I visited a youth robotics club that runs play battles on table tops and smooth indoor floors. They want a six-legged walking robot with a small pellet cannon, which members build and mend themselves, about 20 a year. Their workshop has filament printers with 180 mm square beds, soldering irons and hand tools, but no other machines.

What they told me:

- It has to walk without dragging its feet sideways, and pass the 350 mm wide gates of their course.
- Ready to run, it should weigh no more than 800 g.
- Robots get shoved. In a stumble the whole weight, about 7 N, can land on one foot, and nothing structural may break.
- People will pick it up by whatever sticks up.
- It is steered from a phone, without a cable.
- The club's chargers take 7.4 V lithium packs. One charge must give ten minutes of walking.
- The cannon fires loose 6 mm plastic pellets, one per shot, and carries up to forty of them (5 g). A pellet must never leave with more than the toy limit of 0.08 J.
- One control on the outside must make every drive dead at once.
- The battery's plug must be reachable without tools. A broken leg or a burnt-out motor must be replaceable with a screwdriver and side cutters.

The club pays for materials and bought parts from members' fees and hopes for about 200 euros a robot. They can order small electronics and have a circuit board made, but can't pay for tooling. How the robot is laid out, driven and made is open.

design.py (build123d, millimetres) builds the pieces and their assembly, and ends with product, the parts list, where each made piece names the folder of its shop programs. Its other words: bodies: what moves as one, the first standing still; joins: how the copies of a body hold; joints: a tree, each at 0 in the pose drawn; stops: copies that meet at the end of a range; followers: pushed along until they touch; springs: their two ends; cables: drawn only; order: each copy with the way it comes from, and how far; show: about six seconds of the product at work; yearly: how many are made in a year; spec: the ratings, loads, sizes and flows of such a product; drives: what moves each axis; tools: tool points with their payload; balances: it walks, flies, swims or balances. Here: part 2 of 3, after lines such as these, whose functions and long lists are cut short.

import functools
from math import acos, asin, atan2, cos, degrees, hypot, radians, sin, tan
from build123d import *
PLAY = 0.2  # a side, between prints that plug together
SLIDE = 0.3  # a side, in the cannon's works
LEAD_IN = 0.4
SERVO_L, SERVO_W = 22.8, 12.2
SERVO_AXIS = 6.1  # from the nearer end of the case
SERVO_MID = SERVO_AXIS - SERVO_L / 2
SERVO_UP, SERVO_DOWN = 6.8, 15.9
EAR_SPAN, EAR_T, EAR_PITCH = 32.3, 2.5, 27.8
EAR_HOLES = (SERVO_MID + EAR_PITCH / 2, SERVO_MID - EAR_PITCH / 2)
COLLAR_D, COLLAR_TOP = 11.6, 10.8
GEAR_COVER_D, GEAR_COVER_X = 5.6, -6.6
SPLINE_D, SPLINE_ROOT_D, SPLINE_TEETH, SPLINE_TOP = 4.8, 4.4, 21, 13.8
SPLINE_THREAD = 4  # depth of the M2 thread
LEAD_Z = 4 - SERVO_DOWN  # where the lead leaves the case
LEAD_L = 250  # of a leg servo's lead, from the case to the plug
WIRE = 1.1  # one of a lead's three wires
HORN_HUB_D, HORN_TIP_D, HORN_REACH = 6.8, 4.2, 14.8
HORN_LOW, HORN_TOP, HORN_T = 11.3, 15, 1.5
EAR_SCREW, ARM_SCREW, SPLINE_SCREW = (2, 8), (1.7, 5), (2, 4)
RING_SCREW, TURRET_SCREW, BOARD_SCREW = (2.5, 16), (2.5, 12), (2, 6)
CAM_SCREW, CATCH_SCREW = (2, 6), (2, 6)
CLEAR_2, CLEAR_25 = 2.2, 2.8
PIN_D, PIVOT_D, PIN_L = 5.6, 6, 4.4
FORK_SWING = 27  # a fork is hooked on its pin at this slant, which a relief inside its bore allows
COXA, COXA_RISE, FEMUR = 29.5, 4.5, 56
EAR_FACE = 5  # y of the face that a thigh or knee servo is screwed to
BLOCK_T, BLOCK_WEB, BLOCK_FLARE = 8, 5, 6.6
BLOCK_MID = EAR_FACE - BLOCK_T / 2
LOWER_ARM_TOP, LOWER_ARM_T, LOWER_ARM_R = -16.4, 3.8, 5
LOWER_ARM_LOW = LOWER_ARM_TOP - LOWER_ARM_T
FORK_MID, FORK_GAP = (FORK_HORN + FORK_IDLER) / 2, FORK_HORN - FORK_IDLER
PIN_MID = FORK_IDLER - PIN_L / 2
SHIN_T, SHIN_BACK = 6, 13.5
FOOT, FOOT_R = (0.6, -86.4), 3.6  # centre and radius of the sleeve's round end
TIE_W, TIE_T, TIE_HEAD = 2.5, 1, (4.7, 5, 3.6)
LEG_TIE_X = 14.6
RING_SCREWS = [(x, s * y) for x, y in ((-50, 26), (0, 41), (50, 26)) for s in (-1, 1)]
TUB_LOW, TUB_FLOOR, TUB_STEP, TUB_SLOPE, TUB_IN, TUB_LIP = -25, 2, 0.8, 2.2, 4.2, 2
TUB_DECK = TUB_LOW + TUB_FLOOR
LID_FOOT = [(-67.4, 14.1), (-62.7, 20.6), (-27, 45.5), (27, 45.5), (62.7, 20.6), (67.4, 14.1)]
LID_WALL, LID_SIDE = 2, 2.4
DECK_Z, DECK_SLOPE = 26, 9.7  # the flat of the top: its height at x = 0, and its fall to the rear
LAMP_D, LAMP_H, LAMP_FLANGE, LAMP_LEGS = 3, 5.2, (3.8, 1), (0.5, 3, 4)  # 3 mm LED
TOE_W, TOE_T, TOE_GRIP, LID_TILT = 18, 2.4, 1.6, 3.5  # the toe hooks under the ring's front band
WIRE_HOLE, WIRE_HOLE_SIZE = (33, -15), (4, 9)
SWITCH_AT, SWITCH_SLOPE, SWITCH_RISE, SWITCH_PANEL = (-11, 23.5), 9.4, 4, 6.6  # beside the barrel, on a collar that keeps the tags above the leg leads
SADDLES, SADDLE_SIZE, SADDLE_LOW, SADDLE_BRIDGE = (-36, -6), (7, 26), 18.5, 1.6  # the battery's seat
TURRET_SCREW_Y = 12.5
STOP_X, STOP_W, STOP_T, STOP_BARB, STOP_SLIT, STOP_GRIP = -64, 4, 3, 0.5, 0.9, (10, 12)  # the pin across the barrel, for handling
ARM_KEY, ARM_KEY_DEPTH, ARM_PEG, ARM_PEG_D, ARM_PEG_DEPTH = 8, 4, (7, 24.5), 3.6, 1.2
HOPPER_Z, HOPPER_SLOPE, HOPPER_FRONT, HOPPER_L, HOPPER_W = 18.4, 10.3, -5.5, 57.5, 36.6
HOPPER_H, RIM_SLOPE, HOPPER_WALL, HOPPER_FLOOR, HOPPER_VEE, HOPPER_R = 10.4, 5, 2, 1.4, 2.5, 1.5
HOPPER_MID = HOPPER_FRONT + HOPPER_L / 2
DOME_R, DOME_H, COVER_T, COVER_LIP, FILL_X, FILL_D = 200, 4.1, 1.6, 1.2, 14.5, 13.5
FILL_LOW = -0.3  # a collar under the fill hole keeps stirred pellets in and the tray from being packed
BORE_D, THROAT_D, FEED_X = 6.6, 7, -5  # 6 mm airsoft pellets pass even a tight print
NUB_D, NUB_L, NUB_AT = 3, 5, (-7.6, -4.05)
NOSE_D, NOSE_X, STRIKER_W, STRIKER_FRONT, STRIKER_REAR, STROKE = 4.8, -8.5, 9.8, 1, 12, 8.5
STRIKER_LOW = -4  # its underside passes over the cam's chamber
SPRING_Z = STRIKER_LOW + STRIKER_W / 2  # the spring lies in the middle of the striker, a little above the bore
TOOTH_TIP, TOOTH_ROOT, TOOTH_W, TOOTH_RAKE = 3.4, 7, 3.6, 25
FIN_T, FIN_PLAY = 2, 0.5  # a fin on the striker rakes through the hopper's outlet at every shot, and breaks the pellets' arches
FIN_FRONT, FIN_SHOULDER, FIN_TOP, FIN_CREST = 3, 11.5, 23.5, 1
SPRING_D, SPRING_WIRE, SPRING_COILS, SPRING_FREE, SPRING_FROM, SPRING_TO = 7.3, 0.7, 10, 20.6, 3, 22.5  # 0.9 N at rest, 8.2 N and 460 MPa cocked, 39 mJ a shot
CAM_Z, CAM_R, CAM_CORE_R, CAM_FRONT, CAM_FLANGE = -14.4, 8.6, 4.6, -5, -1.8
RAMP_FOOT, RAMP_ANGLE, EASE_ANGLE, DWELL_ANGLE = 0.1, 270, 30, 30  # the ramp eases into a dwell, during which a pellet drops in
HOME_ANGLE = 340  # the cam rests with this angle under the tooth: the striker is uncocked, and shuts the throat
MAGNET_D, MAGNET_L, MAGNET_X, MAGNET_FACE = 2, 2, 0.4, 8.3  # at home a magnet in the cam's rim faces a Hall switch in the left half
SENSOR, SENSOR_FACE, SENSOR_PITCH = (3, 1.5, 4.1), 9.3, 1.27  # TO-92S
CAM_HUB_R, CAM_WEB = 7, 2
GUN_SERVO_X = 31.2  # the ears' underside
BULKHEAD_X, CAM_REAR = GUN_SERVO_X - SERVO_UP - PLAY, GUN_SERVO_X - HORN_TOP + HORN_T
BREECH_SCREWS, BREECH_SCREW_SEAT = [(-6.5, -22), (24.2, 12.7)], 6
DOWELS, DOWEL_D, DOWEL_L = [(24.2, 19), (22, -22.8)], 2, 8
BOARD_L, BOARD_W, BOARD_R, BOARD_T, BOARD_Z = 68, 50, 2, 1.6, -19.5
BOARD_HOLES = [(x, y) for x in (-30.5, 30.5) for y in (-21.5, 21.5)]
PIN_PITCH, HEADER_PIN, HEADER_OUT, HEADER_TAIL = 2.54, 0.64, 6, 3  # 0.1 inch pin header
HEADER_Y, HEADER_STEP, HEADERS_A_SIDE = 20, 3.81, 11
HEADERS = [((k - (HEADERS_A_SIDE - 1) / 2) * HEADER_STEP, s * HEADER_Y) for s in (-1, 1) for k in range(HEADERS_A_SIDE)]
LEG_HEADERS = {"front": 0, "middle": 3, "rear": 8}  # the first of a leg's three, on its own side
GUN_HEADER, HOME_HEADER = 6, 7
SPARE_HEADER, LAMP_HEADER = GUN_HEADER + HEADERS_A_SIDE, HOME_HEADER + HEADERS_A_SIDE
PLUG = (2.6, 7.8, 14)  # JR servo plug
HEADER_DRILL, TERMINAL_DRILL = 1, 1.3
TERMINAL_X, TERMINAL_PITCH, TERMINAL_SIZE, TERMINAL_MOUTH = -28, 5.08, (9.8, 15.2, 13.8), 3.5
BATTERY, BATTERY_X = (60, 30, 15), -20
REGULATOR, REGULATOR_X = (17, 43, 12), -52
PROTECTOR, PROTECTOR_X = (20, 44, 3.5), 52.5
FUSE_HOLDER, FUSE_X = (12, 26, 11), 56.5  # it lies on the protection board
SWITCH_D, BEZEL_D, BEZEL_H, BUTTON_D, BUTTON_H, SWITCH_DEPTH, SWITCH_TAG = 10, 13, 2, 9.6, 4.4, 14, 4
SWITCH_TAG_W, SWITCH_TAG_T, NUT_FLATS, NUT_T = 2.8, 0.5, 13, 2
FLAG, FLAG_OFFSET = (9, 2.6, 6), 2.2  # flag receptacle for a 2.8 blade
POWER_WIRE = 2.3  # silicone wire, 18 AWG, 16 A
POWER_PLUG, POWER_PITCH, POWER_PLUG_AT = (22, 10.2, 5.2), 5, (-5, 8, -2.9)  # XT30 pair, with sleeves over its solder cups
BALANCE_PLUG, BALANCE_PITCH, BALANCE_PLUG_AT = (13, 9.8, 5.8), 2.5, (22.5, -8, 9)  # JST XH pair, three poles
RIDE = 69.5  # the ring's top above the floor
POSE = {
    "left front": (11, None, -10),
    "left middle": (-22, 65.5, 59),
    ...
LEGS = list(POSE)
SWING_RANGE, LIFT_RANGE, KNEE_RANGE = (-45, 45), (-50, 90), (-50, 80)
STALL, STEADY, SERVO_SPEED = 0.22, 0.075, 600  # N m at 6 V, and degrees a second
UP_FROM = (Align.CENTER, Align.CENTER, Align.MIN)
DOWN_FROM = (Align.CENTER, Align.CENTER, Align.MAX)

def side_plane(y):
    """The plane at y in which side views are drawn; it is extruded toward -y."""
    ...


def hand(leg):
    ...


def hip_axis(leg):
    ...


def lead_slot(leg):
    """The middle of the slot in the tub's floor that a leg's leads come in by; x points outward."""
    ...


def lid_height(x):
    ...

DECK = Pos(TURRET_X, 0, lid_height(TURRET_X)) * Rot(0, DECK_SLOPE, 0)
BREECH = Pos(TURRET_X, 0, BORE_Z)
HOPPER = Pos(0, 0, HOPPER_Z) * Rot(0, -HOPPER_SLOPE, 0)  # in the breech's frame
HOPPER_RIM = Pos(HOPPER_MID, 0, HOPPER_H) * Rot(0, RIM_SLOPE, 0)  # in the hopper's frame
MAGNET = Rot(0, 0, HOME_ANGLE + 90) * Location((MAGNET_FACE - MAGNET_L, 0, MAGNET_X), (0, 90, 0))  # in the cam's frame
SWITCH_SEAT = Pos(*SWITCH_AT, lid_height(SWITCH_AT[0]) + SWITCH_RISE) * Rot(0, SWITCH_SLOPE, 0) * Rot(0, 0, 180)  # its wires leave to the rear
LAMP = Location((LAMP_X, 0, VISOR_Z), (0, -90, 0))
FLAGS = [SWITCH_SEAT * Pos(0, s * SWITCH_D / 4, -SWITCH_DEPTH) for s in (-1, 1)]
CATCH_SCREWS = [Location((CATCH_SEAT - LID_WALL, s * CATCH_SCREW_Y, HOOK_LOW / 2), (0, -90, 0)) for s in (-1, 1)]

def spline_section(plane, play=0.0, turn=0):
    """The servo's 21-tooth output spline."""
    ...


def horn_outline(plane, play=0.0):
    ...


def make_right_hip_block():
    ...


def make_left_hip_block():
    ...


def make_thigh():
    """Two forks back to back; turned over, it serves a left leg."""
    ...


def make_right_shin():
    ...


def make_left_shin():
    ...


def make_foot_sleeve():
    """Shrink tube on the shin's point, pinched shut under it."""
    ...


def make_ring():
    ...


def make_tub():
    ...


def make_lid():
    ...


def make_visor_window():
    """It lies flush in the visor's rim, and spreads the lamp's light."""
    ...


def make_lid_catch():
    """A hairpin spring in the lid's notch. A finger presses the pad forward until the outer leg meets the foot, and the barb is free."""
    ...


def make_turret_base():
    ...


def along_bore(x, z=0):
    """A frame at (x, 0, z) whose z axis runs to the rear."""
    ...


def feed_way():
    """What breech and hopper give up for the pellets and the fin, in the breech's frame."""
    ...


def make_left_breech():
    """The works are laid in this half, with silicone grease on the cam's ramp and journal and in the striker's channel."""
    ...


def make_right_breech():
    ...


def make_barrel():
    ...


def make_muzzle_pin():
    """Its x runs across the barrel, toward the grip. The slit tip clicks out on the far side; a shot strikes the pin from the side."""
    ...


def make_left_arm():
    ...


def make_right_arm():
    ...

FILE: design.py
def make_hopper():
    """A tray whose floor falls from both sides and from the rear to the outlet."""
    inner_l, inner_w = HOPPER_L - 2 * HOPPER_WALL, HOPPER_W - 2 * HOPPER_WALL
    with BuildPart() as hopper:
        with BuildSketch():
            with Locations((HOPPER_MID, 0)):
                RectangleRounded(HOPPER_L, HOPPER_W, HOPPER_R)
        extrude(amount=2 * HOPPER_H)
        chamfer(hopper.faces().sort_by(Axis.Z)[0].edges(), 0.8)
        with BuildSketch(Plane.YZ.offset(HOPPER_FRONT + HOPPER_WALL - 0.1)):
            half = [(THROAT_D / 2 + 0.5, HOPPER_FLOOR), (inner_w / 2, HOPPER_FLOOR + HOPPER_VEE), (inner_w / 2, 2 * HOPPER_H)]
            Polygon(*half, *[(-y, z) for y, z in reversed(half)], align=None)
        extrude(amount=inner_l + 0.2, mode=Mode.SUBTRACT)
        split(bisect_by=Plane(HOPPER_RIM), keep=Keep.BOTTOM)
        with Locations(HOPPER.inverse()):
            add(feed_way(), mode=Mode.SUBTRACT)
        with Locations(*[HOPPER.inverse() * Location((ARM_PEG[0], s * HOPPER_W / 2, ARM_PEG[1]), (90, 0, 0)) for s in (-1, 1)]):
            Cylinder(ARM_PEG_D / 2 + 0.1, 2 * ARM_PEG_DEPTH, mode=Mode.SUBTRACT)
    return hopper.part


def make_hopper_cover():
    lip_l, lip_w = HOPPER_L - 2 * (HOPPER_WALL + PLAY), HOPPER_W - 2 * (HOPPER_WALL + PLAY)
    with BuildPart() as hollow:
        Box(lip_l - 2 * COVER_LIP, lip_w - 2 * COVER_LIP, 4 * DOME_H)
        with Locations((0, 0, DOME_H - DOME_R)):
            Sphere(DOME_R - COVER_T, rotation=(90, 0, 0), mode=Mode.INTERSECT)
        with Locations((FILL_X, 0, FILL_LOW)):
            Cylinder(FILL_D / 2 + COVER_LIP, 2 * DOME_H, align=UP_FROM, mode=Mode.SUBTRACT)
    with BuildPart() as cover:
        with BuildSketch():
            RectangleRounded(HOPPER_L, HOPPER_W, HOPPER_R)
        extrude(amount=2 * DOME_H)
        with Locations((0, 0, DOME_H - DOME_R)):
            Sphere(DOME_R, rotation=(90, 0, 0), mode=Mode.INTERSECT)
        Box(lip_l, lip_w, COVER_LIP, align=DOWN_FROM)
        add(hollow.part, mode=Mode.SUBTRACT)
        with Locations((FILL_X, 0, 0)):
            Cylinder(FILL_D / 2, 4 * DOME_H, mode=Mode.SUBTRACT)
    return cover.part


def make_striker():
    tip_z, heel = CAM_Z + CAM_CORE_R + 0.5, STRIKER_FRONT + TOOTH_W * tan(radians(TOOTH_RAKE))
    with BuildPart() as striker:
        with BuildSketch(side_plane(0)):  # the tooth, thick at its root for the blow
            Polygon((STRIKER_FRONT, tip_z), (STRIKER_FRONT + TOOTH_TIP, tip_z), (STRIKER_FRONT + TOOTH_ROOT, STRIKER_LOW), (STRIKER_FRONT, STRIKER_LOW), align=None)
        extrude(amount=TOOTH_W / 2, both=True)
        with BuildSketch():  # it rides the ramp on one edge, and drops off it cleanly
            Polygon((STRIKER_FRONT, TOOTH_W / 2), (STRIKER_FRONT, -TOOTH_W / 2), (heel, -TOOTH_W / 2), align=None)
        extrude(amount=tip_z, mode=Mode.SUBTRACT)
        with BuildSketch(side_plane(0)):  # the fin
            Polygon((FIN_FRONT, 0), (STRIKER_REAR, 0), (STRIKER_REAR, FIN_TOP), (STRIKER_REAR - FIN_CREST, FIN_TOP), (FIN_FRONT, FIN_SHOULDER), align=None)
        extrude(amount=FIN_T / 2, both=True)
        with Locations(along_bore(STRIKER_FRONT, SPRING_Z)):
            Box(STRIKER_W, STRIKER_W, STRIKER_REAR - STRIKER_FRONT, align=UP_FROM)
        with Locations(along_bore(NOSE_X)):
            Cylinder(NOSE_D / 2, STRIKER_FRONT - NOSE_X, align=UP_FROM)
        chamfer(striker.faces().sort_by(Axis.X)[0].edges(), LEAD_IN)
        with Locations(along_bore(SPRING_FROM, SPRING_Z)):
            Cylinder(SPRING_D / 2 + SLIDE, STRIKER_REAR, align=UP_FROM, mode=Mode.SUBTRACT)
    return striker.part


def ramp_height(angle):
    """An even rise, which a parabola eases into the dwell."""
    climbed = min(angle, RAMP_ANGLE)
    eased = max(climbed - RAMP_ANGLE + EASE_ANGLE, 0)
    return RAMP_FOOT + (STRIKER_FRONT + STROKE - RAMP_FOOT) * (climbed - eased**2 / (2 * EASE_ANGLE)) / (RAMP_ANGLE - EASE_ANGLE / 2)


def make_cam():
    """Its z is the breech's x. The ramp rises, dwells, and ends in a sheer drop; a horn in the hub drives it."""
    horn_z, root_z = CAM_REAR - HORN_T, CAM_FLANGE / 2
    with BuildPart() as cam:
        for angle in range(0, RAMP_ANGLE + DWELL_ANGLE + 1, EASE_ANGLE // 3):
            with BuildSketch(Plane.XZ.rotated((0, 0, angle))):
                with Locations((CAM_CORE_R - 1, root_z)):
                    Rectangle(CAM_R - CAM_CORE_R + 2, ramp_height(angle) - root_z, align=(Align.MIN, Align.MIN))
        loft()
        Cylinder(CAM_R, 2 * CAM_REAR, mode=Mode.INTERSECT)
        with BuildSketch(Plane.XZ):  # journal, flange, core and hub
            Polygon(
                (0, CAM_FRONT), (CAM_CORE_R - LEAD_IN, CAM_FRONT), (CAM_CORE_R, CAM_FRONT + LEAD_IN), (CAM_CORE_R, CAM_FLANGE), (CAM_R, CAM_FLANGE),
                (CAM_R, RAMP_FOOT), (CAM_CORE_R, RAMP_FOOT), (CAM_CORE_R, horn_z - CAM_HUB_R + CAM_CORE_R), (CAM_HUB_R, horn_z), (CAM_HUB_R, CAM_REAR), (0, CAM_REAR),
                align=None,
            )
        revolve(axis=Axis.Z)
        with Locations((0, 0, CAM_FRONT)):
            Cylinder(CAM_SCREW[0] + SLIDE, horn_z - CAM_WEB - CAM_FRONT, align=UP_FROM, mode=Mode.SUBTRACT)
            Cylinder(CLEAR_2 / 2, CAM_REAR - CAM_FRONT, align=UP_FROM, mode=Mode.SUBTRACT)
        extrude(horn_outline(Plane.XY.offset(horn_z), PLAY), amount=HORN_T, mode=Mode.SUBTRACT)
        with Locations(MAGNET):
            Cylinder(MAGNET_D / 2 + PLAY / 2, 2 * MAGNET_L, align=UP_FROM, mode=Mode.SUBTRACT)
    return cam.part


def make_spring():
    with BuildPart() as spring:
        with BuildSketch():
            Circle(SPRING_D / 2)
            Circle(SPRING_D / 2 - SPRING_WIRE, mode=Mode.SUBTRACT)
        extrude(amount=SPRING_TO - SPRING_FROM)
    return spring.part


# ---------------------------------------------------------------- board


def make_board():
    with BuildPart() as board:
        with BuildSketch():
            RectangleRounded(BOARD_L, BOARD_W, BOARD_R)
            with Locations(*BOARD_HOLES):
                Circle(CLEAR_2 / 2, mode=Mode.SUBTRACT)
            with Locations(*HEADERS):
                with GridLocations(0, PIN_PITCH, 1, 3):
                    Circle(HEADER_DRILL / 2, mode=Mode.SUBTRACT)
            with Locations((TERMINAL_X, 0)):
                with GridLocations(0, TERMINAL_PITCH, 1, 3):
                    Circle(TERMINAL_DRILL / 2, mode=Mode.SUBTRACT)
        extrude(amount=BOARD_T)
    return board.part


# ---------------------------------------------------------------- bought parts


def make_servo_case():
    with BuildPart() as case:
        with BuildSketch(Plane.XY.offset(-SERVO_DOWN)):
            with Locations((SERVO_MID, 0)):
                RectangleRounded(SERVO_L, SERVO_W, 0.6)
        extrude(amount=SERVO_DOWN + SERVO_UP)
        for z in (-1.5, LEAD_Z + 1.5):  # seams between the case's three parts
            with BuildSketch(Plane.XY.offset(z)):
                with Locations((SERVO_MID, 0)):
                    Rectangle(SERVO_L + 1, SERVO_W + 1)
                    Rectangle(SERVO_L - 0.5, SERVO_W - 0.5, mode=Mode.SUBTRACT)
            extrude(amount=0.4, mode=Mode.SUBTRACT)
        with BuildSketch():
            with Locations((SERVO_MID, 0)):
                RectangleRounded(EAR_SPAN, SERVO_W, 0.8)
            with Locations(*[(x, 0) for x in EAR_HOLES]):
                Circle(CLEAR_2 / 2, mode=Mode.SUBTRACT)
            with Locations(*[(SERVO_MID + s * EAR_SPAN / 2, 0) for s in (-1, 1)]):
                Rectangle(EAR_SPAN - EAR_PITCH, 1, mode=Mode.SUBTRACT)  # the ears are slit
        extrude(amount=EAR_T)
        with BuildSketch(Plane.XY.offset(SERVO_UP)):
            Circle(COLLAR_D / 2)
            with Locations((GEAR_COVER_X, 0)):
                Circle(GEAR_COVER_D / 2)
        extrude(amount=COLLAR_TOP - SERVO_UP)
        with Locations((0, 0, COLLAR_TOP)):
            Hole(SPLINE_D / 2 + 0.05, 2)
        with Locations((SERVO_AXIS, 0, LEAD_Z)):
            Box(3, 3 * WIRE + 0.6, WIRE + 0.6, mode=Mode.SUBTRACT)  # where the lead comes out
    return case.part


def make_cannon_servo_case():
    """Its lower ear is snipped off, which leaves room for its lead."""
    with BuildPart() as case:
        add(make_servo_case())
        split(bisect_by=Plane.YZ.offset(SERVO_AXIS + PLAY), keep=Keep.BOTTOM)
    return case.part


def make_servo_output():
    with BuildPart() as output:
        with Locations((0, 0, COLLAR_TOP - 2)):
            Cylinder(SPLINE_D / 2, 2.2, align=UP_FROM)
        extrude(spline_section(Plane.XY.offset(COLLAR_TOP)), amount=SPLINE_TOP - COLLAR_TOP)
        with Locations((0, 0, SPLINE_TOP)):
            Hole(SPLINE_SCREW[0] / 2, SPLINE_THREAD)
    return output.part


def make_horn():
    with BuildPart() as horn:
        extrude(horn_outline(Plane.XY.offset(HORN_TOP)), amount=-HORN_T)
        with Locations((0, 0, HORN_LOW)):
            Cylinder(HORN_HUB_D / 2, HORN_TOP - HORN_LOW, align=UP_FROM)
        extrude(spline_section(Plane.XY.offset(HORN_LOW), 0.02), amount=SPLINE_TOP - HORN_LOW, mode=Mode.SUBTRACT)
        with BuildSketch(Plane.XY.offset(HORN_TOP)):
            Circle(CLEAR_2 / 2)
            with Locations(*[(HORN_REACH - 0.6 - 2.1 * k, 0) for k in range(1, 5)]):
                Circle(0.5)
            with Locations((HORN_REACH, 0)):
                Circle(ARM_SCREW[0] / 2 + 0.1)
        extrude(amount=-HORN_T, mode=Mode.SUBTRACT)
    return horn.part


def make_cam_horn():
    """A horn with its arm snipped off at the rim of the cam's hub."""
    with BuildPart() as stub:
        add(make_horn())
        Cylinder(CAM_HUB_R, HORN_TOP, align=UP_FROM, mode=Mode.INTERSECT)
    return stub.part


def screw(d, length, head, point):
    """A cross-recessed screw; head: the corners of its half section, from the shank outward and up."""
    with BuildPart() as part:
        with BuildSketch(Plane.XZ):
            Polygon((0, -length), (point[0] * d / 2, -length), (d / 2, point[1] * d - length), *head, (0, head[-1][1]), align=None)
        revolve(axis=Axis.Z)
        with BuildSketch(Plane.XY.offset(head[-1][1])):
            Rectangle(1.1 * d, 0.25 * d)
            Rectangle(0.25 * d, 1.1 * d)
        extrude(amount=-0.4 * d, mode=Mode.SUBTRACT)
    return part.part


def make_tapping_screw(d, length):
    return screw(d, length, [(d / 2, 0), (0.95 * d, 0), (0.95 * d, 0.48 * d), (0.65 * d, 0.83 * d)], (0.2, 0.8))


def make_machine_screw(d, length):
    return screw(d, length, [(d / 2, 0), (d, 0), (d, 0.36 * d), (0.6 * d, 0.8 * d)], (0.75, 0.12))


def make_ring_screw():
    d, length = RING_SCREW
    return screw(d, length, [(d / 2, -d / 2), (d, 0)], (0.1, 1.2))


def make_dowel():
    with BuildPart() as dowel:
        Cylinder(DOWEL_D / 2, DOWEL_L, align=UP_FROM)
        chamfer(dowel.edges().filter_by(GeomType.CIRCLE), 0.2)
    return dowel.part


def make_nub():
    with BuildPart() as nub:
        Cylinder(NUB_D / 2, NUB_L)
    return nub.part


def make_magnet():
    with BuildPart() as magnet:
        Cylinder(MAGNET_D / 2, MAGNET_L, align=UP_FROM)
        chamfer(magnet.edges().filter_by(GeomType.CIRCLE), 0.15)
    return magnet.part


def make_sensor():
    """Its bevelled face lies at y = 0 and looks toward +y; the legs point to +x."""
    with BuildPart() as sensor:
        Box(*SENSOR, align=(Align.CENTER, Align.MAX, Align.CENTER))
        chamfer(sensor.faces().sort_by(Axis.Y)[-1].edges().filter_by(Axis.X), 0.7)
        with BuildSketch(Plane.YZ):
            with Locations((-SENSOR[1] / 2, 0)):
                with GridLocations(0, SENSOR_PITCH, 1, 3):
                    Rectangle(0.4, 0.4)
        extrude(amount=1.5 * SENSOR[0])
    return sensor.part


def make_lamp():
    with BuildPart() as lamp:
        Cylinder(LAMP_D / 2, LAMP_H, align=UP_FROM)
        fillet(lamp.faces().sort_by(Axis.Z)[-1].edges(), LAMP_D / 2 - 0.1)
        Cylinder(LAMP_FLANGE[0] / 2, LAMP_FLANGE[1], align=UP_FROM)
        with GridLocations(0, LAMP_LEGS[1] - LAMP_LEGS[0], 1, 2):
            Box(LAMP_LEGS[0], LAMP_LEGS[0], LAMP_LEGS[2], align=DOWN_FROM)
    return lamp.part


def cable_tie(width, height, head):
    """A tie drawn round a block whose top is z = 0, with its tail cut off; its head stands on the plane given."""
    with BuildPart() as tie:
        with BuildSketch(Plane.YZ):
            with Locations((0, -height / 2)):
                RectangleRounded(width + 2 * TIE_T, height + 2 * TIE_T, TIE_T)
                Rectangle(width, height, mode=Mode.SUBTRACT)
        extrude(amount=TIE_W / 2, both=True)
        with BuildSketch(head):
            RectangleRounded(*TIE_HEAD[:2], 1)
        extrude(amount=TIE_HEAD[2])
    return tie.part


def make_leg_tie():
    height = LOWER_ARM_T + WIRE + 0.3
    return cable_tie(BLOCK_T, height, Plane((0, BLOCK_T / 2, -height / 2), (1, 0, 0), (0, 1, 0)))


def make_battery_tie():
    height = BATTERY[2] + SADDLE_BRIDGE
    return cable_tie(BATTERY[1], height, Plane((0, 0, -height), (1, 0, 0), (0, 0, -1)))


def rounded_block(size, radius):
    """A wrapped or moulded unit that stands on z = 0."""
    with BuildPart() as unit:
        Box(*size, align=UP_FROM)
        fillet(unit.edges(), radius)
    return unit.part


def make_battery():
    return rounded_block(BATTERY, 2)


def make_regulator():
    return rounded_block(REGULATOR, 1.5)


def make_fuse_holder():
    return rounded_block(FUSE_HOLDER, 2)


def make_protector():
    return rounded_block(PROTECTOR, 0.5)


def make_flag():
    """It hangs from z = 0; its wire leaves toward -x."""
    with BuildPart() as flag:
        with Locations((-FLAG_OFFSET, 0, 0)):
            Box(*FLAG, align=DOWN_FROM)
        fillet(flag.edges().filter_by(Axis.X), 0.6)
        Box(SWITCH_TAG_W, SWITCH_TAG_T - 0.03, SWITCH_TAG + 1, align=DOWN_FROM, mode=Mode.SUBTRACT)  # the contact grips its blade
    return flag.part


def make_power_plug():
    return rounded_block(POWER_PLUG, 0.5)


def make_balance_plug():
    return rounded_block(BALANCE_PLUG, 0.4)


def make_header():
    with BuildPart() as header:
        Box(PIN_PITCH, 3 * PIN_PITCH, PIN_PITCH, align=UP_FROM)
        with BuildSketch(Plane.XY.offset(-HEADER_TAIL)):
            with GridLocations(0, PIN_PITCH, 1, 3):
                Rectangle(HEADER_PIN, HEADER_PIN)
        extrude(amount=HEADER_TAIL + PIN_PITCH + HEADER_OUT)
    return header.part


def make_terminal():
    """Three screw clamps; the wires come in from -x."""
    depth, _, height = TERMINAL_SIZE
    with BuildPart() as terminal:
        Box(*TERMINAL_SIZE, align=UP_FROM)
        chamfer(terminal.faces().sort_by(Axis.Z)[-1].edges().filter_by(Axis.Y), 2)
        with GridLocations(0, TERMINAL_PITCH, 1, 3):
            Cylinder(0.5, 3.5, align=DOWN_FROM)
            with Locations((-depth / 2, 0, TERMINAL_MOUTH)):
                Box(depth, 3, 3.6, mode=Mode.SUBTRACT)
            with Locations((0, 0, height)):
                Hole(2, 3)
    return terminal.part


def make_servo_plug():
    with BuildPart() as plug:
        Box(*PLUG, align=UP_FROM)
        chamfer(plug.edges().filter_by(Axis.Z).group_by(Axis.X)[0], 0.6)
        with BuildSketch():
            with GridLocations(0, PIN_PITCH, 1, 3):
                Rectangle(HEADER_PIN - 0.03, HEADER_PIN)  # the contacts grip their pins
        extrude(amount=HEADER_OUT + 1, mode=Mode.SUBTRACT)
    return plug.part


def make_switch_body():
    with BuildPart() as body:
        Cone(BEZEL_D / 2, BEZEL_D / 2 - 0.8, BEZEL_H, align=UP_FROM)
        Cylinder(SWITCH_D / 2, SWITCH_DEPTH, align=DOWN_FROM)
        with Locations(*[(0, s * SWITCH_D / 4, -SWITCH_DEPTH) for s in (-1, 1)]):
            Box(SWITCH_TAG_W, SWITCH_TAG_T, SWITCH_TAG, align=DOWN_FROM)
        with Locations((0, 0, BEZEL_H)):
            Hole(SWITCH_D / 4, BUTTON_H)
    return body.part


def make_switch_button():
    with BuildPart() as button:
        with Locations((0, 0, BEZEL_H)):
            Cylinder(BUTTON_D / 2, BUTTON_H, align=UP_FROM)
            fillet(button.faces().sort_by(Axis.Z)[-1].edges(), 0.8)
            Cylinder(SWITCH_D / 4, BUTTON_H, align=DOWN_FROM)
    return button.part


def make_switch_nut():
    with BuildPart() as nut:
        with BuildSketch():
            RegularPolygon(NUT_FLATS / 2, 6, major_radius=False)
            Circle(SWITCH_D / 2, mode=Mode.SUBTRACT)
        extrude(amount=NUT_T)
    return nut.part


# ---------------------------------------------------------------- where everything stands

STAND = Pos(0, 0, RIDE) * Rot(0, 0, 90)  # the robot faces -y
GUN = STAND * BREECH
BOARD = STAND * Pos(0, 0, BOARD_Z)
CAM = GUN * along_bore(0, CAM_Z) * Rot(0, 0, 180 - HOME_ANGLE)
HOME_SENSOR = GUN * Pos(MAGNET_X, -SENSOR_FACE, CAM_Z)
GUN_SERVO = GUN * along_bore(GUN_SERVO_X, CAM_Z) * Rot(180, 0, 0)
GUN_OUTPUT = CAM * Pos(0, 0, GUN_SERVO_X) * Rot(180, 0, 0)


def stance_lift(shin):
    """The thigh's lift that sets a foot on the floor, with the shin at that angle."""
    foot_z = FOOT[0] * sin(radians(shin)) + FOOT[1] * cos(radians(shin))
    return degrees(asin((FOOT_R - RIDE - COXA_RISE - foot_z) / FEMUR))


ANGLES = {leg: (swing, stance_lift(shin) if lift is None else lift, shin) for leg, (swing, lift, shin) in POSE.items()}
MOUNT = {leg: STAND * hip_axis(leg) for leg in LEGS}
HIP = {leg: MOUNT[leg] * Rot(0, 0, ANGLES[leg][0]) for leg in LEGS}
THIGH = {leg: HIP[leg] * Pos(COXA, 0, COXA_RISE) * Rot(0, -ANGLES[leg][1], 0) for leg in LEGS}
SHIN = {leg: THIGH[leg] * Pos(FEMUR, 0, 0) * Rot(0, ANGLES[leg][1] - ANGLES[leg][2], 0) for leg in LEGS}
LEFT, RIGHT = LEGS[:3], LEGS[3:]


def sideways(leg, x_dir, at=(0, 0)):
    """A servo or horn in a leg's frame, with its shaft toward the front."""
    return Location(Plane((at[0], hand(leg) * EAR_FACE, at[1]), x_dir, (0, hand(leg), 0)))


# Servos 1 to 6 swing the hips, 7 to 12 lift the thighs, 13 to 18 bend the knees
CASES = [
    *(MOUNT[leg] * Rot(0, 0, 90 * hand(leg)) for leg in LEGS),
    *(HIP[leg] * sideways(leg, (0, 0, 1), (COXA, COXA_RISE)) for leg in LEGS),
    *(SHIN[leg] * sideways(leg, (0, 0, 1)) for leg in LEGS),
]
HORNS = [
    *(HIP[leg] for leg in LEGS),
    *(THIGH[leg] * sideways(leg, (1, 0, 0)) for leg in LEGS),
    *(THIGH[leg] * sideways(leg, (-1, 0, 0), (FEMUR, 0)) for leg in LEGS),
]


def servo_number(leg, joint):
    return LEGS.index(leg) + 1 + len(LEGS) * ("hip", "thigh", "knee").index(joint)


def channel(leg, joint):
    """The header that a servo is plugged on: each leg has three in a row, on its own side."""
    return LEG_HEADERS[leg.split()[1]] + ("hip", "knee", "thigh").index(joint) + HEADERS_A_SIDE * (hand(leg) > 0)


PLUGS = {n: BOARD * Pos(*at, BOARD_T + PIN_PITCH) for n, at in enumerate(HEADERS) if n != SPARE_HEADER}

if __name__ == "__main__":
    case, output, horn = make_servo_case(), make_servo_output(), make_horn()
    ear_screw, arm_screw, spline_screw = make_tapping_screw(*EAR_SCREW), make_tapping_screw(*ARM_SCREW), make_machine_screw(*SPLINE_SCREW)
    ring_screw, turret_screw, board_screw = make_ring_screw(), make_tapping_screw(*TURRET_SCREW), make_tapping_screw(*BOARD_SCREW)
    left_block, right_block, thigh = make_left_hip_block(), make_right_hip_block(), make_thigh()
    left_shin, right_shin, sleeve = make_left_shin(), make_right_shin(), make_foot_sleeve()
    leg_tie, battery_tie, dowel, header, plug = make_leg_tie(), make_battery_tie(), make_dowel(), make_header(), make_servo_plug()
    assembly = Compound(children=[
        STAND * make_ring(),  # Ring-1
        STAND * make_tub(),  # Tub-1
        STAND * make_lid(),  # Lid-1
        STAND * make_visor_window(),  # Visor window-1
        STAND * LAMP * make_lamp(),  # Visor lamp-1
        STAND * make_lid_catch(),  # Lid catch-1
        *[STAND * place * make_tapping_screw(*CATCH_SCREW) for place in CATCH_SCREWS],  # Catch screw
        *[STAND * Pos(*at, 0) * ring_screw for at in RING_SCREWS],  # Ring screw
        *[HIP[leg] * left_block for leg in LEFT],  # Left hip block
        *[HIP[leg] * right_block for leg in RIGHT],  # Right hip block
        *[THIGH[leg] * Rot(180 * (leg in LEFT), 0, 0) * thigh for leg in LEGS],  # Thigh
        *[SHIN[leg] * left_shin for leg in LEFT],  # Left shin
        *[SHIN[leg] * right_shin for leg in RIGHT],  # Right shin
        *[SHIN[leg] * Pos(0, hand(leg) * (EAR_FACE - SHIN_T / 2), 0) * sleeve for leg in LEGS],  # Foot sleeve
        *[HIP[leg] * Pos(LEG_TIE_X, hand(leg) * BLOCK_MID, LOWER_ARM_TOP) * Rot(0, 0, 180 * (leg in LEFT)) * leg_tie for leg in LEGS],  # Leg tie
        *[place * case for place in CASES],  # Servo case
        *[place * output for place in HORNS],  # Servo output
        *[place * horn for place in HORNS],  # Horn
        *[place * Pos(x, 0, EAR_T) * ear_screw for place in CASES for x in EAR_HOLES],  # Ear screw
        *[place * Pos(0, 0, HORN_TOP) * spline_screw for place in HORNS],  # Spline screw

        *[place * Pos(HORN_REACH, 0, HORN_TOP) * arm_screw for place in HORNS],  # Arm screw
        STAND * DECK * make_turret_base(),  # Turret base-1
        GUN * make_left_breech(),  # Left breech-1
        GUN * make_right_breech(),  # Right breech-1
        GUN * make_barrel(),  # Barrel-1
        GUN * Pos(STOP_X, 0, 0) * Rot(0, 0, 90) * make_muzzle_pin(),  # Muzzle pin-1
        GUN * make_left_arm(),  # Left arm-1
        GUN * make_right_arm(),  # Right arm-1
        GUN * HOPPER * make_hopper(),  # Hopper-1
        GUN * HOPPER * HOPPER_RIM * make_hopper_cover(),  # Hopper cover-1
        GUN * make_striker(),  # Striker-1
        GUN * along_bore(SPRING_FROM, SPRING_Z) * make_spring(),  # Striker spring-1
        GUN * Pos(NUB_AT[0], 0, NUB_AT[1]) * Rot(90, 0, 0) * make_nub(),  # Pellet detent-1
        CAM * make_cam(),  # Cam-1
        CAM * MAGNET * make_magnet(),  # Cam magnet-1
        HOME_SENSOR * make_sensor(),  # Home sensor-1
        GUN_SERVO * make_cannon_servo_case(),  # Cannon servo case-1
        GUN_OUTPUT * output,  # Cannon servo output-1
        GUN_OUTPUT * make_cam_horn(),  # Cam horn-1
        GUN_OUTPUT * Pos(0, 0, HORN_TOP + CAM_WEB) * make_machine_screw(*CAM_SCREW),  # Cam screw-1
        *[GUN * Pos(x, DOWEL_L / 2, z) * Rot(90, 0, 0) * dowel for x, z in DOWELS],  # Dowel
        *[GUN * Pos(x, BREECH_SCREW_SEAT, z) * Rot(-90, 0, 0) * turret_screw for x, z in BREECH_SCREWS],  # Turret screw
        *[STAND * DECK * Pos(0, s * TURRET_SCREW_Y, -LID_WALL * cos(radians(DECK_SLOPE))) * Rot(180, 0, 0) * turret_screw for s in (-1, 1)],  # Turret screw
        BOARD * make_board(),  # Controller board-1
        *[BOARD * Pos(*at, BOARD_T) * board_screw for at in BOARD_HOLES],  # Board screw
        *[BOARD * Pos(*at, BOARD_T) * header for at in HEADERS],  # Servo header
        BOARD * Pos(TERMINAL_X, 0, BOARD_T) * make_terminal(),  # Terminal-1
        *[place * plug for place in PLUGS.values()],  # Servo plug
        STAND * Pos(REGULATOR_X, 0, TUB_DECK) * make_regulator(),  # Regulator-1
        STAND * Pos(FUSE_X, 0, TUB_DECK + PROTECTOR[2]) * make_fuse_holder(),  # Fuse holder-1
        STAND * Pos(PROTECTOR_X, 0, TUB_DECK) * make_protector(),  # Battery protection board-1
        STAND * Pos(BATTERY_X, 0, SADDLE_LOW - BATTERY[2]) * make_battery(),  # Battery-1
        *[STAND * Pos(x, 0, SADDLE_LOW + SADDLE_BRIDGE) * battery_tie for x in SADDLES],  # Battery tie
        STAND * Pos(*POWER_PLUG_AT) * make_power_plug(),  # Battery plug-1
        STAND * Pos(*BALANCE_PLUG_AT) * make_balance_plug(),  # Balance plug-1
        *[STAND * place * make_flag() for place in FLAGS],  # Switch receptacle
        STAND * SWITCH_SEAT * make_switch_body(),  # Switch body-1
        STAND * SWITCH_SEAT * make_switch_button(),  # Switch button-1
        STAND * SWITCH_SEAT * Pos(0, 0, -SWITCH_PANEL - NUT_T) * make_switch_nut(),  # Switch nut-1
    ])


# ---------------------------------------------------------------- the product


def spot(frame, *point):
    return list((frame * Pos(*point)).position)


def way(frame, *direction):
    return list((frame * Pos(*direction)).position - frame.position)


def copies(piece, numbers):
    return [f"{piece}-{n}" for n in numbers]


def handed(leg, piece):
    return f"{leg.split()[0].title()} {piece}-{LEGS.index(leg) % 3 + 1}"


def numbered(leg, piece):
    return f"{piece}-{LEGS.index(leg) + 1}"


def fixed_side(leg, joint):
    n = servo_number(leg, joint)
    return [f"Servo case-{n}", *copies("Ear screw", (2 * n - 1, 2 * n))]


def driven_side(leg, joint):
    return [f"{piece}-{servo_number(leg, joint)}" for piece in ("Servo output", "Horn", "Spline screw", "Arm screw")]


def leg_bodies(leg):
    return {
        f"{leg} hip block": [handed(leg, "hip block"), numbered(leg, "Leg tie"), *driven_side(leg, "hip"), *fixed_side(leg, "thigh")],
        f"{leg} thigh link": [numbered(leg, "Thigh"), *driven_side(leg, "thigh"), *driven_side(leg, "knee")],
        f"{leg} shin": [handed(leg, "shin"), numbered(leg, "Foot sleeve"), *fixed_side(leg, "knee")],
    }


def leg_joints(leg):
    swing, lift, shin = ANGLES[leg]
    links = ["body", *leg_bodies(leg)]
    axes = [("hip", HIP, (0, 0, 1), SWING_RANGE, swing), ("thigh", THIGH, (0, -1, 0), LIFT_RANGE, lift), ("knee", SHIN, (0, -1, 0), KNEE_RANGE, shin - lift)]
    return [
        {"name": f"{leg} {joint}", "type": "hinge", "on": links[k], "moves": links[k + 1], "at": spot(frames[leg], 0, 0, 0), "axis": way(frames[leg], *axis), "range": [round(end - now, 1) for end in ends]}
        for k, (joint, frames, axis, ends, now) in enumerate(axes)
    ]


def drive(joint, fixed, moving):
    return {"joint": joint, "by": [fixed, moving], "rated": STEADY, "peak": STALL, "speed": SERVO_SPEED, "brake": False}


def put(names, frame=None, direction=(0, 0, 1), travel=30):
    step = {"put": [names] if isinstance(names, str) else list(names)}
    return step if frame is None else {**step, "from": way(frame, *direction), "travel": travel}


def fit_servo(leg, joint):
    n = servo_number(leg, joint)
    case, *screws = fixed_side(leg, joint)
    return [put([case, f"Servo output-{n}"], CASES[n - 1], travel=35), put(screws, CASES[n - 1], travel=20)]


def fit_horn(leg, joint):
    frame = HORNS[servo_number(leg, joint) - 1]
    _, horn, *screws = driven_side(leg, joint)
    return [put(horn, frame, travel=15), put(screws, frame, travel=15)]


def leg_steps(leg):
    """A leg is built aside. Each fork is hooked on its pin at a slant, and swung home over the spline."""
    h, thigh, shin = hand(leg), THIGH[leg], SHIN[leg]
    lift_off = PIN_L + PIN_D / 2 * tan(radians(FORK_SWING)) + LEAD_IN
    swing = lambda x: {"at": spot(thigh, x, h * PIN_MID, 0), "axis": way(thigh, 0, 0, -h), "angle": FORK_SWING}
    slanted = thigh * Rot(0, 0, -h * FORK_SWING)
    return [
        {"group": f"{leg} shin", "steps": [put(handed(leg, "shin")), *fit_servo(leg, "knee"), put(numbered(leg, "Foot sleeve"), shin, (0, 0, -1))]},  # the sleeve goes on wide and is shrunk
        {"group": f"{leg} leg", "steps": [
            put(handed(leg, "hip block")),
            *fit_servo(leg, "thigh"),
            {"put": [numbered(leg, "Thigh")], "turn": swing(0), "path": [way(thigh, 0, -h * lift_off, 0), way(slanted, 30, 0, 0)]},
            *fit_horn(leg, "thigh"),
            {"put": [f"@{leg} shin"], "turn": swing(FEMUR), "path": [way(slanted, 0, h * lift_off, 0), way(thigh, 30, 0, 0)]},
            *fit_horn(leg, "knee"),
        ]},
    ]


TURRET_STEPS = [
    {"group": "cam", "steps": [put("Cam-1"), put("Cam magnet-1", CAM * MAGNET, travel=10)]},  # south pole outward
    {"group": "cam drive", "steps": [
        put(["Cannon servo case-1", "Cannon servo output-1"]),
        *(put(name, GUN_SERVO) for name in ("Cam horn-1", "@cam", "Cam screw-1")),
    ]},
    {"group": "sprung striker", "steps": [put("Striker-1"), put("Striker spring-1", GUN, (1, 0, 0), 15)]},  # the spring lies at its free length until the right half comes
    {"group": "turret", "steps": [
        put("Left breech-1"),
        put(copies("Dowel", (1, 2)), GUN, (0, 1, 0)),
        *(put(name, GUN, (0, 1, 0)) for name in ("Home sensor-1", "@sprung striker", "@cam drive", "Pellet detent-1", "Barrel-1", "Right breech-1")),
        put(copies("Turret screw", (1, 2)), GUN, (0, 1, 0)),
        put("Hopper-1", GUN * HOPPER),
        put("Left arm-1", GUN, (0, -1, 0), 15),
        put("Right arm-1", GUN, (0, 1, 0), 15),
        put("Hopper cover-1", GUN * HOPPER * HOPPER_RIM, travel=10),
        put("Muzzle pin-1", GUN, (0, 1, 0)),
    ]},
    {"group": "lid", "steps": [
        put("Lid-1"),
        put("Visor window-1", STAND, (-1, 0, 0), 10),
        put("Visor lamp-1", STAND, (1, 0, 0), 10),
        put("Lid catch-1", STAND, (0, 0, -1)),
        put(copies("Catch screw", (1, 2)), STAND, (-1, 0, 0), 10),
        put(["Switch body-1", "Switch button-1"], STAND * SWITCH_SEAT),
        put("Switch nut-1", STAND * SWITCH_SEAT, (0, 0, -1)),
        put("Turret base-1", STAND * DECK),
        put("@turret", STAND),
        put(copies("Turret screw", (3, 4)), STAND * DECK, (0, 0, -1), 40),
        put("Battery-1", STAND, (0, 0, -1)),
        {"put": copies("Battery tie", (1, 2)), "in_place": "tied"},
        put(copies("Switch receptacle", (1, 2)), STAND * SWITCH_SEAT, (0, 0, -1), 10),
        put(["Battery plug-1", "Balance plug-1"], STAND, (0, 0, -1)),  # these and the receptacles are mated just before the lid closes
    ]},
]

ORDER = [
    *(step for leg in LEGS for step in leg_steps(leg)),
    *TURRET_STEPS,
    {"group": "controller", "steps": [put("Controller board-1"), put(["Terminal-1", *copies("Servo header", range(1, len(HEADERS) + 1))], STAND, travel=10)]},
    {"group": "tub", "steps": [put("Tub-1"), put(["Regulator-1", "Battery protection board-1"], STAND), put("Fuse holder-1", STAND)]},
    put("Ring-1"),
    *(step for leg in LEGS for step in fit_servo(leg, "hip")),
    *(put(f"@{leg} leg", HIP[leg], (1, 0, 0), 40) for leg in LEGS),
    put("@tub", STAND, (0, 0, -1)),
    put(copies("Ring screw", range(1, len(RING_SCREWS) + 1)), STAND),
    *(step for leg in LEGS for step in fit_horn(leg, "hip")),
    {"put": [numbered(leg, "Leg tie") for leg in LEGS], "in_place": "tied"},
    put("@controller", STAND, travel=45),
    put(copies("Board screw", range(1, len(BOARD_HOLES) + 1)), STAND),
    put(copies("Servo plug", range(1, len(PLUGS) + 1)), STAND),
    {"put": ["@lid"], "turn": {"at": spot(STAND, LID_FOOT[0][0], 0, 0), "axis": way(STAND, 0, -1, 0), "angle": LID_TILT}, "path": [way(STAND, TOE_GRIP + 1, 0, 0.05), way(STAND, 0, 0, 40)]},
]


# A leg's leads on their way to the belly, for a right leg: link, point, heading, and the line in which the three wires lie
X, Y, Z = Vector(1, 0, 0), Vector(0, 1, 0), Vector(0, 0, 1)
LEAD_OUT, LEAD_Y, TIE_Z, BELLY_Z = SERVO_AXIS - 1.4, EAR_FACE + LEAD_Z, LOWER_ARM_LOW - 0.7, TUB_LOW - 4.6
LEAD_WAYS = {
    "hip": [
        ("body", (0, LEAD_OUT, LEAD_Z), Y, X),
        ("body", (0, LEAD_OUT + 3, LEAD_Z), Y, X),
        ("body", (-1, 16, -20), (-0.2, 0, -1), X),
        ("body", (-5, 11, -28.5), (-0.6, -0.8, -0.3), (0.8, -0.6, 0)),
    ],
    "thigh": [
        ("hip block", (COXA, LEAD_Y, COXA_RISE + LEAD_OUT), Z, X),
        ("hip block", (COXA, LEAD_Y, COXA_RISE + LEAD_OUT + 5), Z, X),
        ("hip block", (23, -9.5, 20.5), (-1, -0.4, 0), (-0.4, 1, 0.5)),
        ("hip block", (16, -12, 12), (-0.1, -0.1, -1), (-0.4, 1, 0)),
        ("hip block", (15, -13, -17), -Z, Y),
        ("body", (2, -12, BELLY_Z), (-1, 0.1, 0), Y),
    ],
    "knee": [
        ("shin", (0, LEAD_Y, LEAD_OUT), Z, X),
        ("shin", (0, LEAD_Y, LEAD_OUT + 1.5), Z, X),
        ("thigh link", (43, -4.5, 17), (-1, 0.25, 0), (0.25, 1, 0.4)),
        ("thigh link", (FEMUR / 2, FORK_MID, 3), -Z, Y),
        ("thigh link", (FEMUR / 2 - 1, FORK_MID, -9), (-0.25, 0, -1), Y),
        ("loop", (0, BLOCK_MID, 0), -X, Y),
        ("hip block", (LEG_TIE_X + 3, BLOCK_MID, TIE_Z), -X, Y),
        ("hip block", (LEG_TIE_X - 0.8, BLOCK_MID, TIE_Z), -X, Y),
        ("hip block", (LEG_TIE_X - 4.8, BLOCK_MID, TIE_Z - 4.2), -Z, Y),
        ("body", (1.5, 0, BELLY_Z), -X, Y),
    ],
}
LOOP_STANDING, LOOP_RAISED = (41, 0, -28), (36, 0, -20)  # the knee lead's slack under the thigh servo, which lifting the thigh takes up
LANES = {"hip": 3.7, "knee": 0, "thigh": -3.7}  # along the slot, toward the front
ARCHES = {"front": (7, 10, 13), "middle": (6.5, 6.5, 6.5), "rear": (13, 10, 7)}  # the slack over the plugs, lane by lane
LEAD_COLOURS = ("#5a3222", "#e0402a", "#f5a030")  # ground, 6 V, signal


def station(body, frame, point, heading, across, side=1):
    """A place on a cable's way, in the product's frame; side -1 mirrors it for a left leg."""
    point, heading, across = (Vector(v.X, side * v.Y, v.Z) for v in map(Vector, (point, heading, across)))
    return body, Vector(spot(frame, point)), Vector(way(frame, heading)), Vector(way(frame, across))


def in_body(*places):
    return [station("body", STAND, *place) for place in places]


def flat_lead(stations, colours, pitch=WIRE, ends=(WIRE, WIRE), d=WIRE):
    """Wires side by side, which fan out to the pitch of the pins at each end."""
    cores, last = [[] for _ in colours], stations[-1][3]
    pitches = [ends[0], *[pitch] * (len(stations) - 2), ends[1]]
    for (body, point, heading, across), apart in zip(stations[::-1], pitches[::-1]):
        heading = heading.normalized()
        across = (across - heading * across.dot(heading)).normalized()
        last = across if across.dot(last) >= 0 else -across
        for k, core in enumerate(cores):
            core.insert(0, [body, list(point + last * apart * (k - (len(cores) - 1) / 2)), list(heading)])
    return [{"d": d, "finish": f"{colour} plastic", "through": core} for colour, core in zip(colours, cores)]


def plug_top(header):
    return station("body", PLUGS[header], (0, 0, PLUG[2]), -Z, -Y if header >= HEADERS_A_SIDE else Y)


def servo_lead(stations, header, pitch=WIRE):
    return flat_lead([*stations, plug_top(header)], LEAD_COLOURS, ends=(pitch, PIN_PITCH))


def leg_lead(leg, joint):
    """Along the leg, under the belly, up through the floor and over to the plug."""
    block, thigh, shin = leg_bodies(leg)
    loop = HIP[leg] * Pos(LOOP_STANDING if POSE[leg][1] is None else LOOP_RAISED)
    links = {"body": ("body", MOUNT[leg]), "hip block": (block, HIP[leg]), "loop": (block, loop), "thigh link": (thigh, THIGH[leg]), "shin": (shin, SHIN[leg])}
    outside = [station(*links[link], *place, hand(leg)) for link, *place in LEAD_WAYS[joint]]
    slot = Vector(spot(STAND * lead_slot(leg), 0, hand(leg) * LANES[joint], TUB_LOW))
    top = Vector(spot(PLUGS[channel(leg, joint)], 0, 0, PLUG[2]))
    rise = Vector(slot.X, slot.Y, top.Z)
    inward, over = (Vector(v.X, v.Y).normalized() for v in (slot - outside[-1][1], top - slot))
    row, arch = Vector(way(STAND, Y)), ARCHES[leg.split()[1]][list(LANES).index(joint)]
    along, square = row.dot(over), row - over * row.dot(over)
    inside = [
        (slot - (inward + Z) * (TUB_LOW - BELLY_Z), inward, Z.cross(inward)),
        (slot, Z, Z.cross(inward)),
        (rise, Z, square - over * along),
        ((rise + top) / 2 + Z * arch, over, square + Z * along),
    ]
    return servo_lead([*outside, *(("body", *place) for place in inside)], channel(leg, joint))


# Every lead between lid and tub lies in a loop, so that the lid lifts 100 or more with all plugs mated, and a hand reaches them
def left_bay(lane, header):
    """From the lid's hole forward beside the battery, and back to a plug."""
    x = HEADERS[header][0]
    return in_body(((20, lane, 17), (-1, 0, 0.15), Y), ((-30, lane, 22), -X, Y), ((-34, lane, 18), -Z, Y), ((-30, lane, 14), X, Y), ((x - 5, lane, 14), X, Y), ((x, lane, 9), -Z, Y))


def lid_hole(s):
    """The servo's lead and the sensor's pass the hole side by side."""
    x, y = WIRE_HOLE
    return (x, y + s * 2, lid_height(x) - 1), (-0.3, 0, -1), Y


def cannon_lead():
    """It bends forward close under the servo and down to the lid's hole."""
    out = Vector(LEAD_OUT, 0, LEAD_Z)
    outside = in_body(((49.5, 2.5, 28.8), (-1, 0.6, 0), (0.6, 1, 0)), ((41.5, 5, 28.8), (-1, -0.1, -0.2), Y), ((36.5, 0, 26.5), (-0.4, -1, -0.3), X), ((34.8, -8, 25.5), (-0.2, -1, -0.2), (1, 0, 0.8)))
    inside = in_body(lid_hole(1), ((28, -15.5, 15.8), (-1, -0.6, 0), Y))
    return servo_lead([station("body", GUN_SERVO, out, X, Y), station("body", GUN_SERVO, out + 1.5 * X, X, Y), *outside, *inside, *left_bay(-18.5, GUN_HEADER)], GUN_HEADER)


def sensor_lead():
    """Along its groove, down beside the servo and under the cam's housing."""
    legs = Vector(1.5 * SENSOR[0], -SENSOR[1] / 2, 0)  # ground and 6 V cross over at the sensor's legs
    groove = [station("body", HOME_SENSOR, legs + X * along, X, Z) for along in (0, 15)]
    outside = in_body(((34.8, -8.6, 38.4), (1, 0.2, -0.3), Z), ((37.6, -8.2, 33.5), (-0.2, 0, -1), X), ((32.5, -10.5, 27.8), (-0.5, -0.8, -0.5), (1, -0.6, 0)), ((32, -15.5, 24), (0.1, -0.6, -1), (1, -0.8, 0)))
    inside = in_body(lid_hole(-1), ((28, -19.5, 15.8), (-1, -0.6, 0), Y))
    return servo_lead([*groove, *outside, *inside, *left_bay(-22.5, HOME_HEADER)], HOME_HEADER, SENSOR_PITCH)


def lamp_lead():
    """Along the battery's right side, and back to the outer pins of its plug."""
    x, y = HEADERS[LAMP_HEADER]
    out = in_body(((-48, 7, 23), (0.6, 1, -0.1), (1, -0.6, 0)), ((-40, 22, 21), (1, 0.8, 0), (0.8, -1, 0)), ((-22, y + 11, 19), X, Y), ((24, y + 11, 17), X, Y), ((29.5, y + 5.5, 17), -Y, X))
    back = in_body(((24, y, 17), -X, Y), ((2, y, 18), -X, Y), ((-2, y, 14), -Z, Y), ((2, y, 10), X, Y), ((x - 4, y, 10), X, Y), ((x, y, 6), -Z, Y))
    legs = station("body", STAND * LAMP, (0, 0, -LAMP_LEGS[2]), -Z, Y)
    return flat_lead([legs, *out, *back, plug_top(LAMP_HEADER)], ("black", "green"), ends=(PIN_PITCH, 2 * PIN_PITCH))


def wire(colour, *places, d=POWER_WIRE):
    return {"d": d, "finish": f"{colour} plastic", "through": [["body", spot(STAND, at), way(STAND, heading)] for at, heading in places]}


BATTERY_END = BATTERY_X + BATTERY[0] / 2
PROTECTOR_FRONT, PROTECTOR_TOP = PROTECTOR_X - PROTECTOR[0] / 2, TUB_DECK + PROTECTOR[2]
REGULATOR_TOP = TUB_DECK + REGULATOR[2]
BEND = 7  # of the power wires


def battery_wires():
    """The pack's lead turns under it to the plug; from there the pair turns back to fuse and protection board."""
    (x, y, z), (length, _, height) = POWER_PLUG_AT, POWER_PLUG
    z, front, rear, fuse_z = z + height / 2, x - length / 2, x + length / 2, PROTECTOR_TOP + FUSE_HOLDER[2] / 2
    pack = in_body(((BATTERY_END, y, z + 2 * BEND), X, Y), ((BATTERY_END + BEND + 1, y, z + BEND), -Z, Y), ((BATTERY_END, y, z), -X, Y), ((rear, y, z), -X, Y))
    turn = lambda start, lane: [((front, start, z), -X), ((front - (start - lane) / 2, (start + lane) / 2, z), -Y), ((front, lane, z), X), ((26, lane, z), X)]
    fuse_end = lambda s: (FUSE_X, s * FUSE_HOLDER[1] / 2, fuse_z)
    return [
        *flat_lead(pack, ("black", "red"), POWER_PITCH, (POWER_PITCH, POWER_PITCH), POWER_WIRE),
        wire("red", *turn(y + POWER_PITCH / 2, -13.5), ((42, -15.5, -5), (1, -0.4, -0.6)), ((FUSE_X - BEND, -20, -11), (1, -0.1, -0.6)), (fuse_end(-1), Y)),
        wire("red", (fuse_end(1), Y), ((FUSE_X - BEND, 20, fuse_z + 0.5), -X), ((PROTECTOR_FRONT + 1.5, 19, PROTECTOR_TOP), -Z)),
        wire("black", *turn(y - POWER_PITCH / 2, -11), ((36, -11, z - 1), (1, 0, -0.3)), ((PROTECTOR_FRONT + 3, -11, -12), -Z), ((PROTECTOR_FRONT + 3, -11, PROTECTOR_TOP), -Z)),
    ]


def balance_wires():
    """The pack's three go to their plug; the middle one goes on to the protection board."""
    (x, y, z), (length, _, height) = BALANCE_PLUG_AT, BALANCE_PLUG
    z, front, rear, low = z + height / 2, x - length / 2, x + length / 2, 5.2
    pack = in_body(((BATTERY_END, y, low), X, Y), ((rear, y, low), X, Y), ((rear + 3.5, y, (low + z) / 2), Z, Y), ((rear, y, z), -X, Y))
    loop = [((front, y, z), -X), ((front - 4, y + 4, z), Y), ((front, 0, z), X), ((rear, 0, z), X), ((rear + 3.5, 0, (low + z) / 2), -Z), ((rear, 0, low), -X), ((24, 0, low), -X), ((20.5, 4, low), Y), ((25, 8, low), X)]
    return [
        *flat_lead(pack, ("red", "white", "black"), BALANCE_PITCH, (BALANCE_PITCH, BALANCE_PITCH)),
        wire("white", *loop, ((38, 9, 1), (1, 0, -1)), ((PROTECTOR_FRONT + 3, 8, PROTECTOR_TOP), -Z), d=WIRE),
    ]


def switch_wires():
    """The regulator's on/off pair drops through the gap over the spare header, and lies in an S under the battery."""
    z = -3.3
    flags = station("body", STAND * SWITCH_SEAT, (-FLAG_OFFSET - FLAG[0] / 2, 0, 1.5 - SWITCH_DEPTH - FLAG[2]), -X, Y)
    x, y, low = HEADERS[SPARE_HEADER][0], SWITCH_AT[1], -5.5
    drop = [((-1, y, 11.5), X, Y), ((x, y, 6), -Z, Y), ((x, y, 0.5), -Z, Y), ((x, y - 1.8, -3.7), (0, -1, -1), (0, 1, -1)), ((x, y - 6, low), -Y, Z), ((x, 5.5, low), -Y, Z)]
    loop = [*drop, ((-2, -0.5, z), -X, Z), ((-14, -0.5, z), -X, Z), ((-17.3, -3.8, z), -Y, Z), ((-14, -7.1, z), X, Z), ((14, -7.1, z), X, Z), ((17.3, -10.4, z), -Y, Z), ((14, -13.7, z), -X, Z), ((-48, -12, z), -X, Z)]
    return flat_lead([flags, *in_body(*loop, ((REGULATOR_X - 4, -12, REGULATOR_TOP), -Z, -X))], ("black", "black"), ends=(SWITCH_D / 2, WIRE))


def regulator_wires():
    """Under the board from the protection board, and over to the terminal."""
    floor_z, mouth_z = (TUB_DECK + BOARD_Z) / 2, BOARD_Z + BOARD_T + TERMINAL_MOUTH
    x = REGULATOR_X - 2
    arch = lambda y: [((x, y, REGULATOR_TOP), Z), ((x, y, mouth_z + BEND), Z), ((x + BEND, y, mouth_z + 2 * BEND), X), ((x + 2 * BEND, y, mouth_z + BEND), -Z), ((x + 3 * BEND, y, mouth_z), X), ((TERMINAL_X, y, mouth_z), X)]
    return [
        *(wire(colour, ((PROTECTOR_FRONT, y, floor_z), -X), ((REGULATOR_X + REGULATOR[0] / 2, y, floor_z), -X)) for colour, y in (("red", 14), ("black", -14))),
        wire("red", *arch(TERMINAL_PITCH)),
        wire("black", *arch(0)),
        wire("yellow", *arch(-TERMINAL_PITCH), d=WIRE),
    ]


# Opposite legs step together, one pair at a time, so that four feet always share the weight.
STRIDE, STEP_HEIGHT = 18, 14  # a foot moves straight, so far each way
STANCE_REACH = 59  # from hip to foot: no servo then holds more than 0.07 N m. The wide stance on four feet, with 0.11 N m, is a passing gesture
PAIRS = list(zip(LEFT, RIGHT[::-1]))


def foot_to(leg, ahead=0, up=0):
    """The joints' values that put a foot so far ahead of its place in the walk, and so far above the floor."""
    x, y, _ = Vector(STANCE_REACH, 0) + Vector(way(hip_axis(leg).inverse(), -ahead, 0, 0))
    out, height, shank = hypot(x, y) - COXA, FOOT_R + up - RIDE - COXA_RISE, hypot(*FOOT)
    span = hypot(out, height)
    lift = atan2(height, out) + acos((FEMUR**2 + span**2 - shank**2) / (2 * FEMUR * span))
    shin = atan2(out - FEMUR * cos(lift), FEMUR * sin(lift) - height) - atan2(FOOT[0], -FOOT[1])
    swing, lift, shin = (degrees(to) - now for to, now in zip((atan2(y, x), lift, shin), ANGLES[leg]))
    return {f"{leg} hip": round(swing, 2), f"{leg} thigh": round(lift, 2), f"{leg} knee": round(shin - lift, 2)}


def posed(leg):
    return {joint["name"]: 0 for joint in leg_joints(leg)}


def standing(leg):
    return posed(leg) if POSE[leg][1] is None else foot_to(leg)


def strides(share):
    return functools.partial(foot_to, ahead=share * STRIDE)


def moment(*places, seconds=0.25):
    """One moment of the walk: where the feet of each pair go."""
    return {"move": {joint: value for place, pair in zip(places, PAIRS) for leg in pair for joint, value in place(leg).items()}, "seconds": seconds}


raised = functools.partial(foot_to, up=STEP_HEIGHT)
SHOW = [
    {"light": True, "seconds": 0.2},
    moment(standing, standing, standing, seconds=0.6),
    moment(raised, standing, standing), moment(strides(1), standing, standing),
    moment(strides(0.5), strides(-0.5), raised), moment(strides(0), strides(-1), strides(1)),
    moment(strides(-0.5), raised, strides(0.5)), moment(strides(-1), strides(1), strides(0)),
    moment(raised, strides(0.5), strides(-0.5)), moment(strides(1), strides(0), strides(-1)),
    {"move": {"cannon": 720}, "seconds": 1.6, "steady": True},
    moment(strides(1), standing, raised), moment(strides(1), standing, standing),
    moment(raised, standing, standing), moment(standing, standing, standing),
    moment(posed, posed, posed, seconds=0.6),
]

RED = "#d8203a plastic"
LEG_SERVO = f"micro servo 13 g, metal gears, 180 deg, 6 V, 0.22 N m, case {SERVO_DOWN} deep under the ears, lead {LEAD_L} long"  # a deeper case would meet the pivot tabs, and a shorter lead would not reach from a knee
GUN_SERVO_NAME = "micro servo 13 g, metal gears, continuous rotation, 6 V, 0.22 N m"
SWITCH = "latching push switch, M10 bush, 1 A, red button"
OUTPUT_THREAD = [{"male": False, "d": SPLINE_SCREW[0], "pitch": 0.4, "from": [0, 0, SPLINE_TOP], "to": [0, 0, SPLINE_TOP - SPLINE_THREAD]}]


def printed(name, material="PLA", finish=RED):
    return {name: {"folder": name.lower().replace(" ", "_"), "material": material, "finish": finish}}


def bought(name, material, finish, grams, **more):
    return {"bought": name, "material": material, "finish": finish, "grams": grams, **more}


def standard(kind, size, finish="zinc steel"):
    return {"bought": f"{kind}{size[0]}x{size[1]}", "finish": finish}


product = {
    "name": "Hexapod with pellet cannon",
    "yearly": 20,
    "pieces": {
        **printed("Ring"), **printed("Lid"),
        **printed("Tub", "PETG"),  # it bears the regulator's warmth
        **printed("Left hip block"), **printed("Right hip block"), **printed("Thigh"), **printed("Left shin"), **printed("Right shin"),
        **printed("Turret base"), **printed("Left breech"), **printed("Right breech"), **printed("Barrel"),
        **printed("Left arm"), **printed("Right arm"), **printed("Hopper"), **printed("Hopper cover"),
        **printed("Striker", "PETG"), **printed("Cam", "PETG"), **printed("Lid catch", "PETG"),
        **printed("Visor window", "PETG", "clear"),
        **printed("Muzzle pin", "PETG", "yellow plastic"),  # drawn before play
        "Striker spring": {"folder": "striker_spring", "material": "spring steel", "finish": "steel"},
        "Controller board": {"folder": "controller_board", "material": "FR4", "finish": "blue plastic"},
        "Servo case": bought(LEG_SERVO, "PA6-GF30", "black plastic", 12.7),
        "Servo output": bought(LEG_SERVO, "aluminium", "aluminium", 0.7, threads=OUTPUT_THREAD),
        "Cannon servo case": bought(GUN_SERVO_NAME, "PA6-GF30", "black plastic", 12.7),
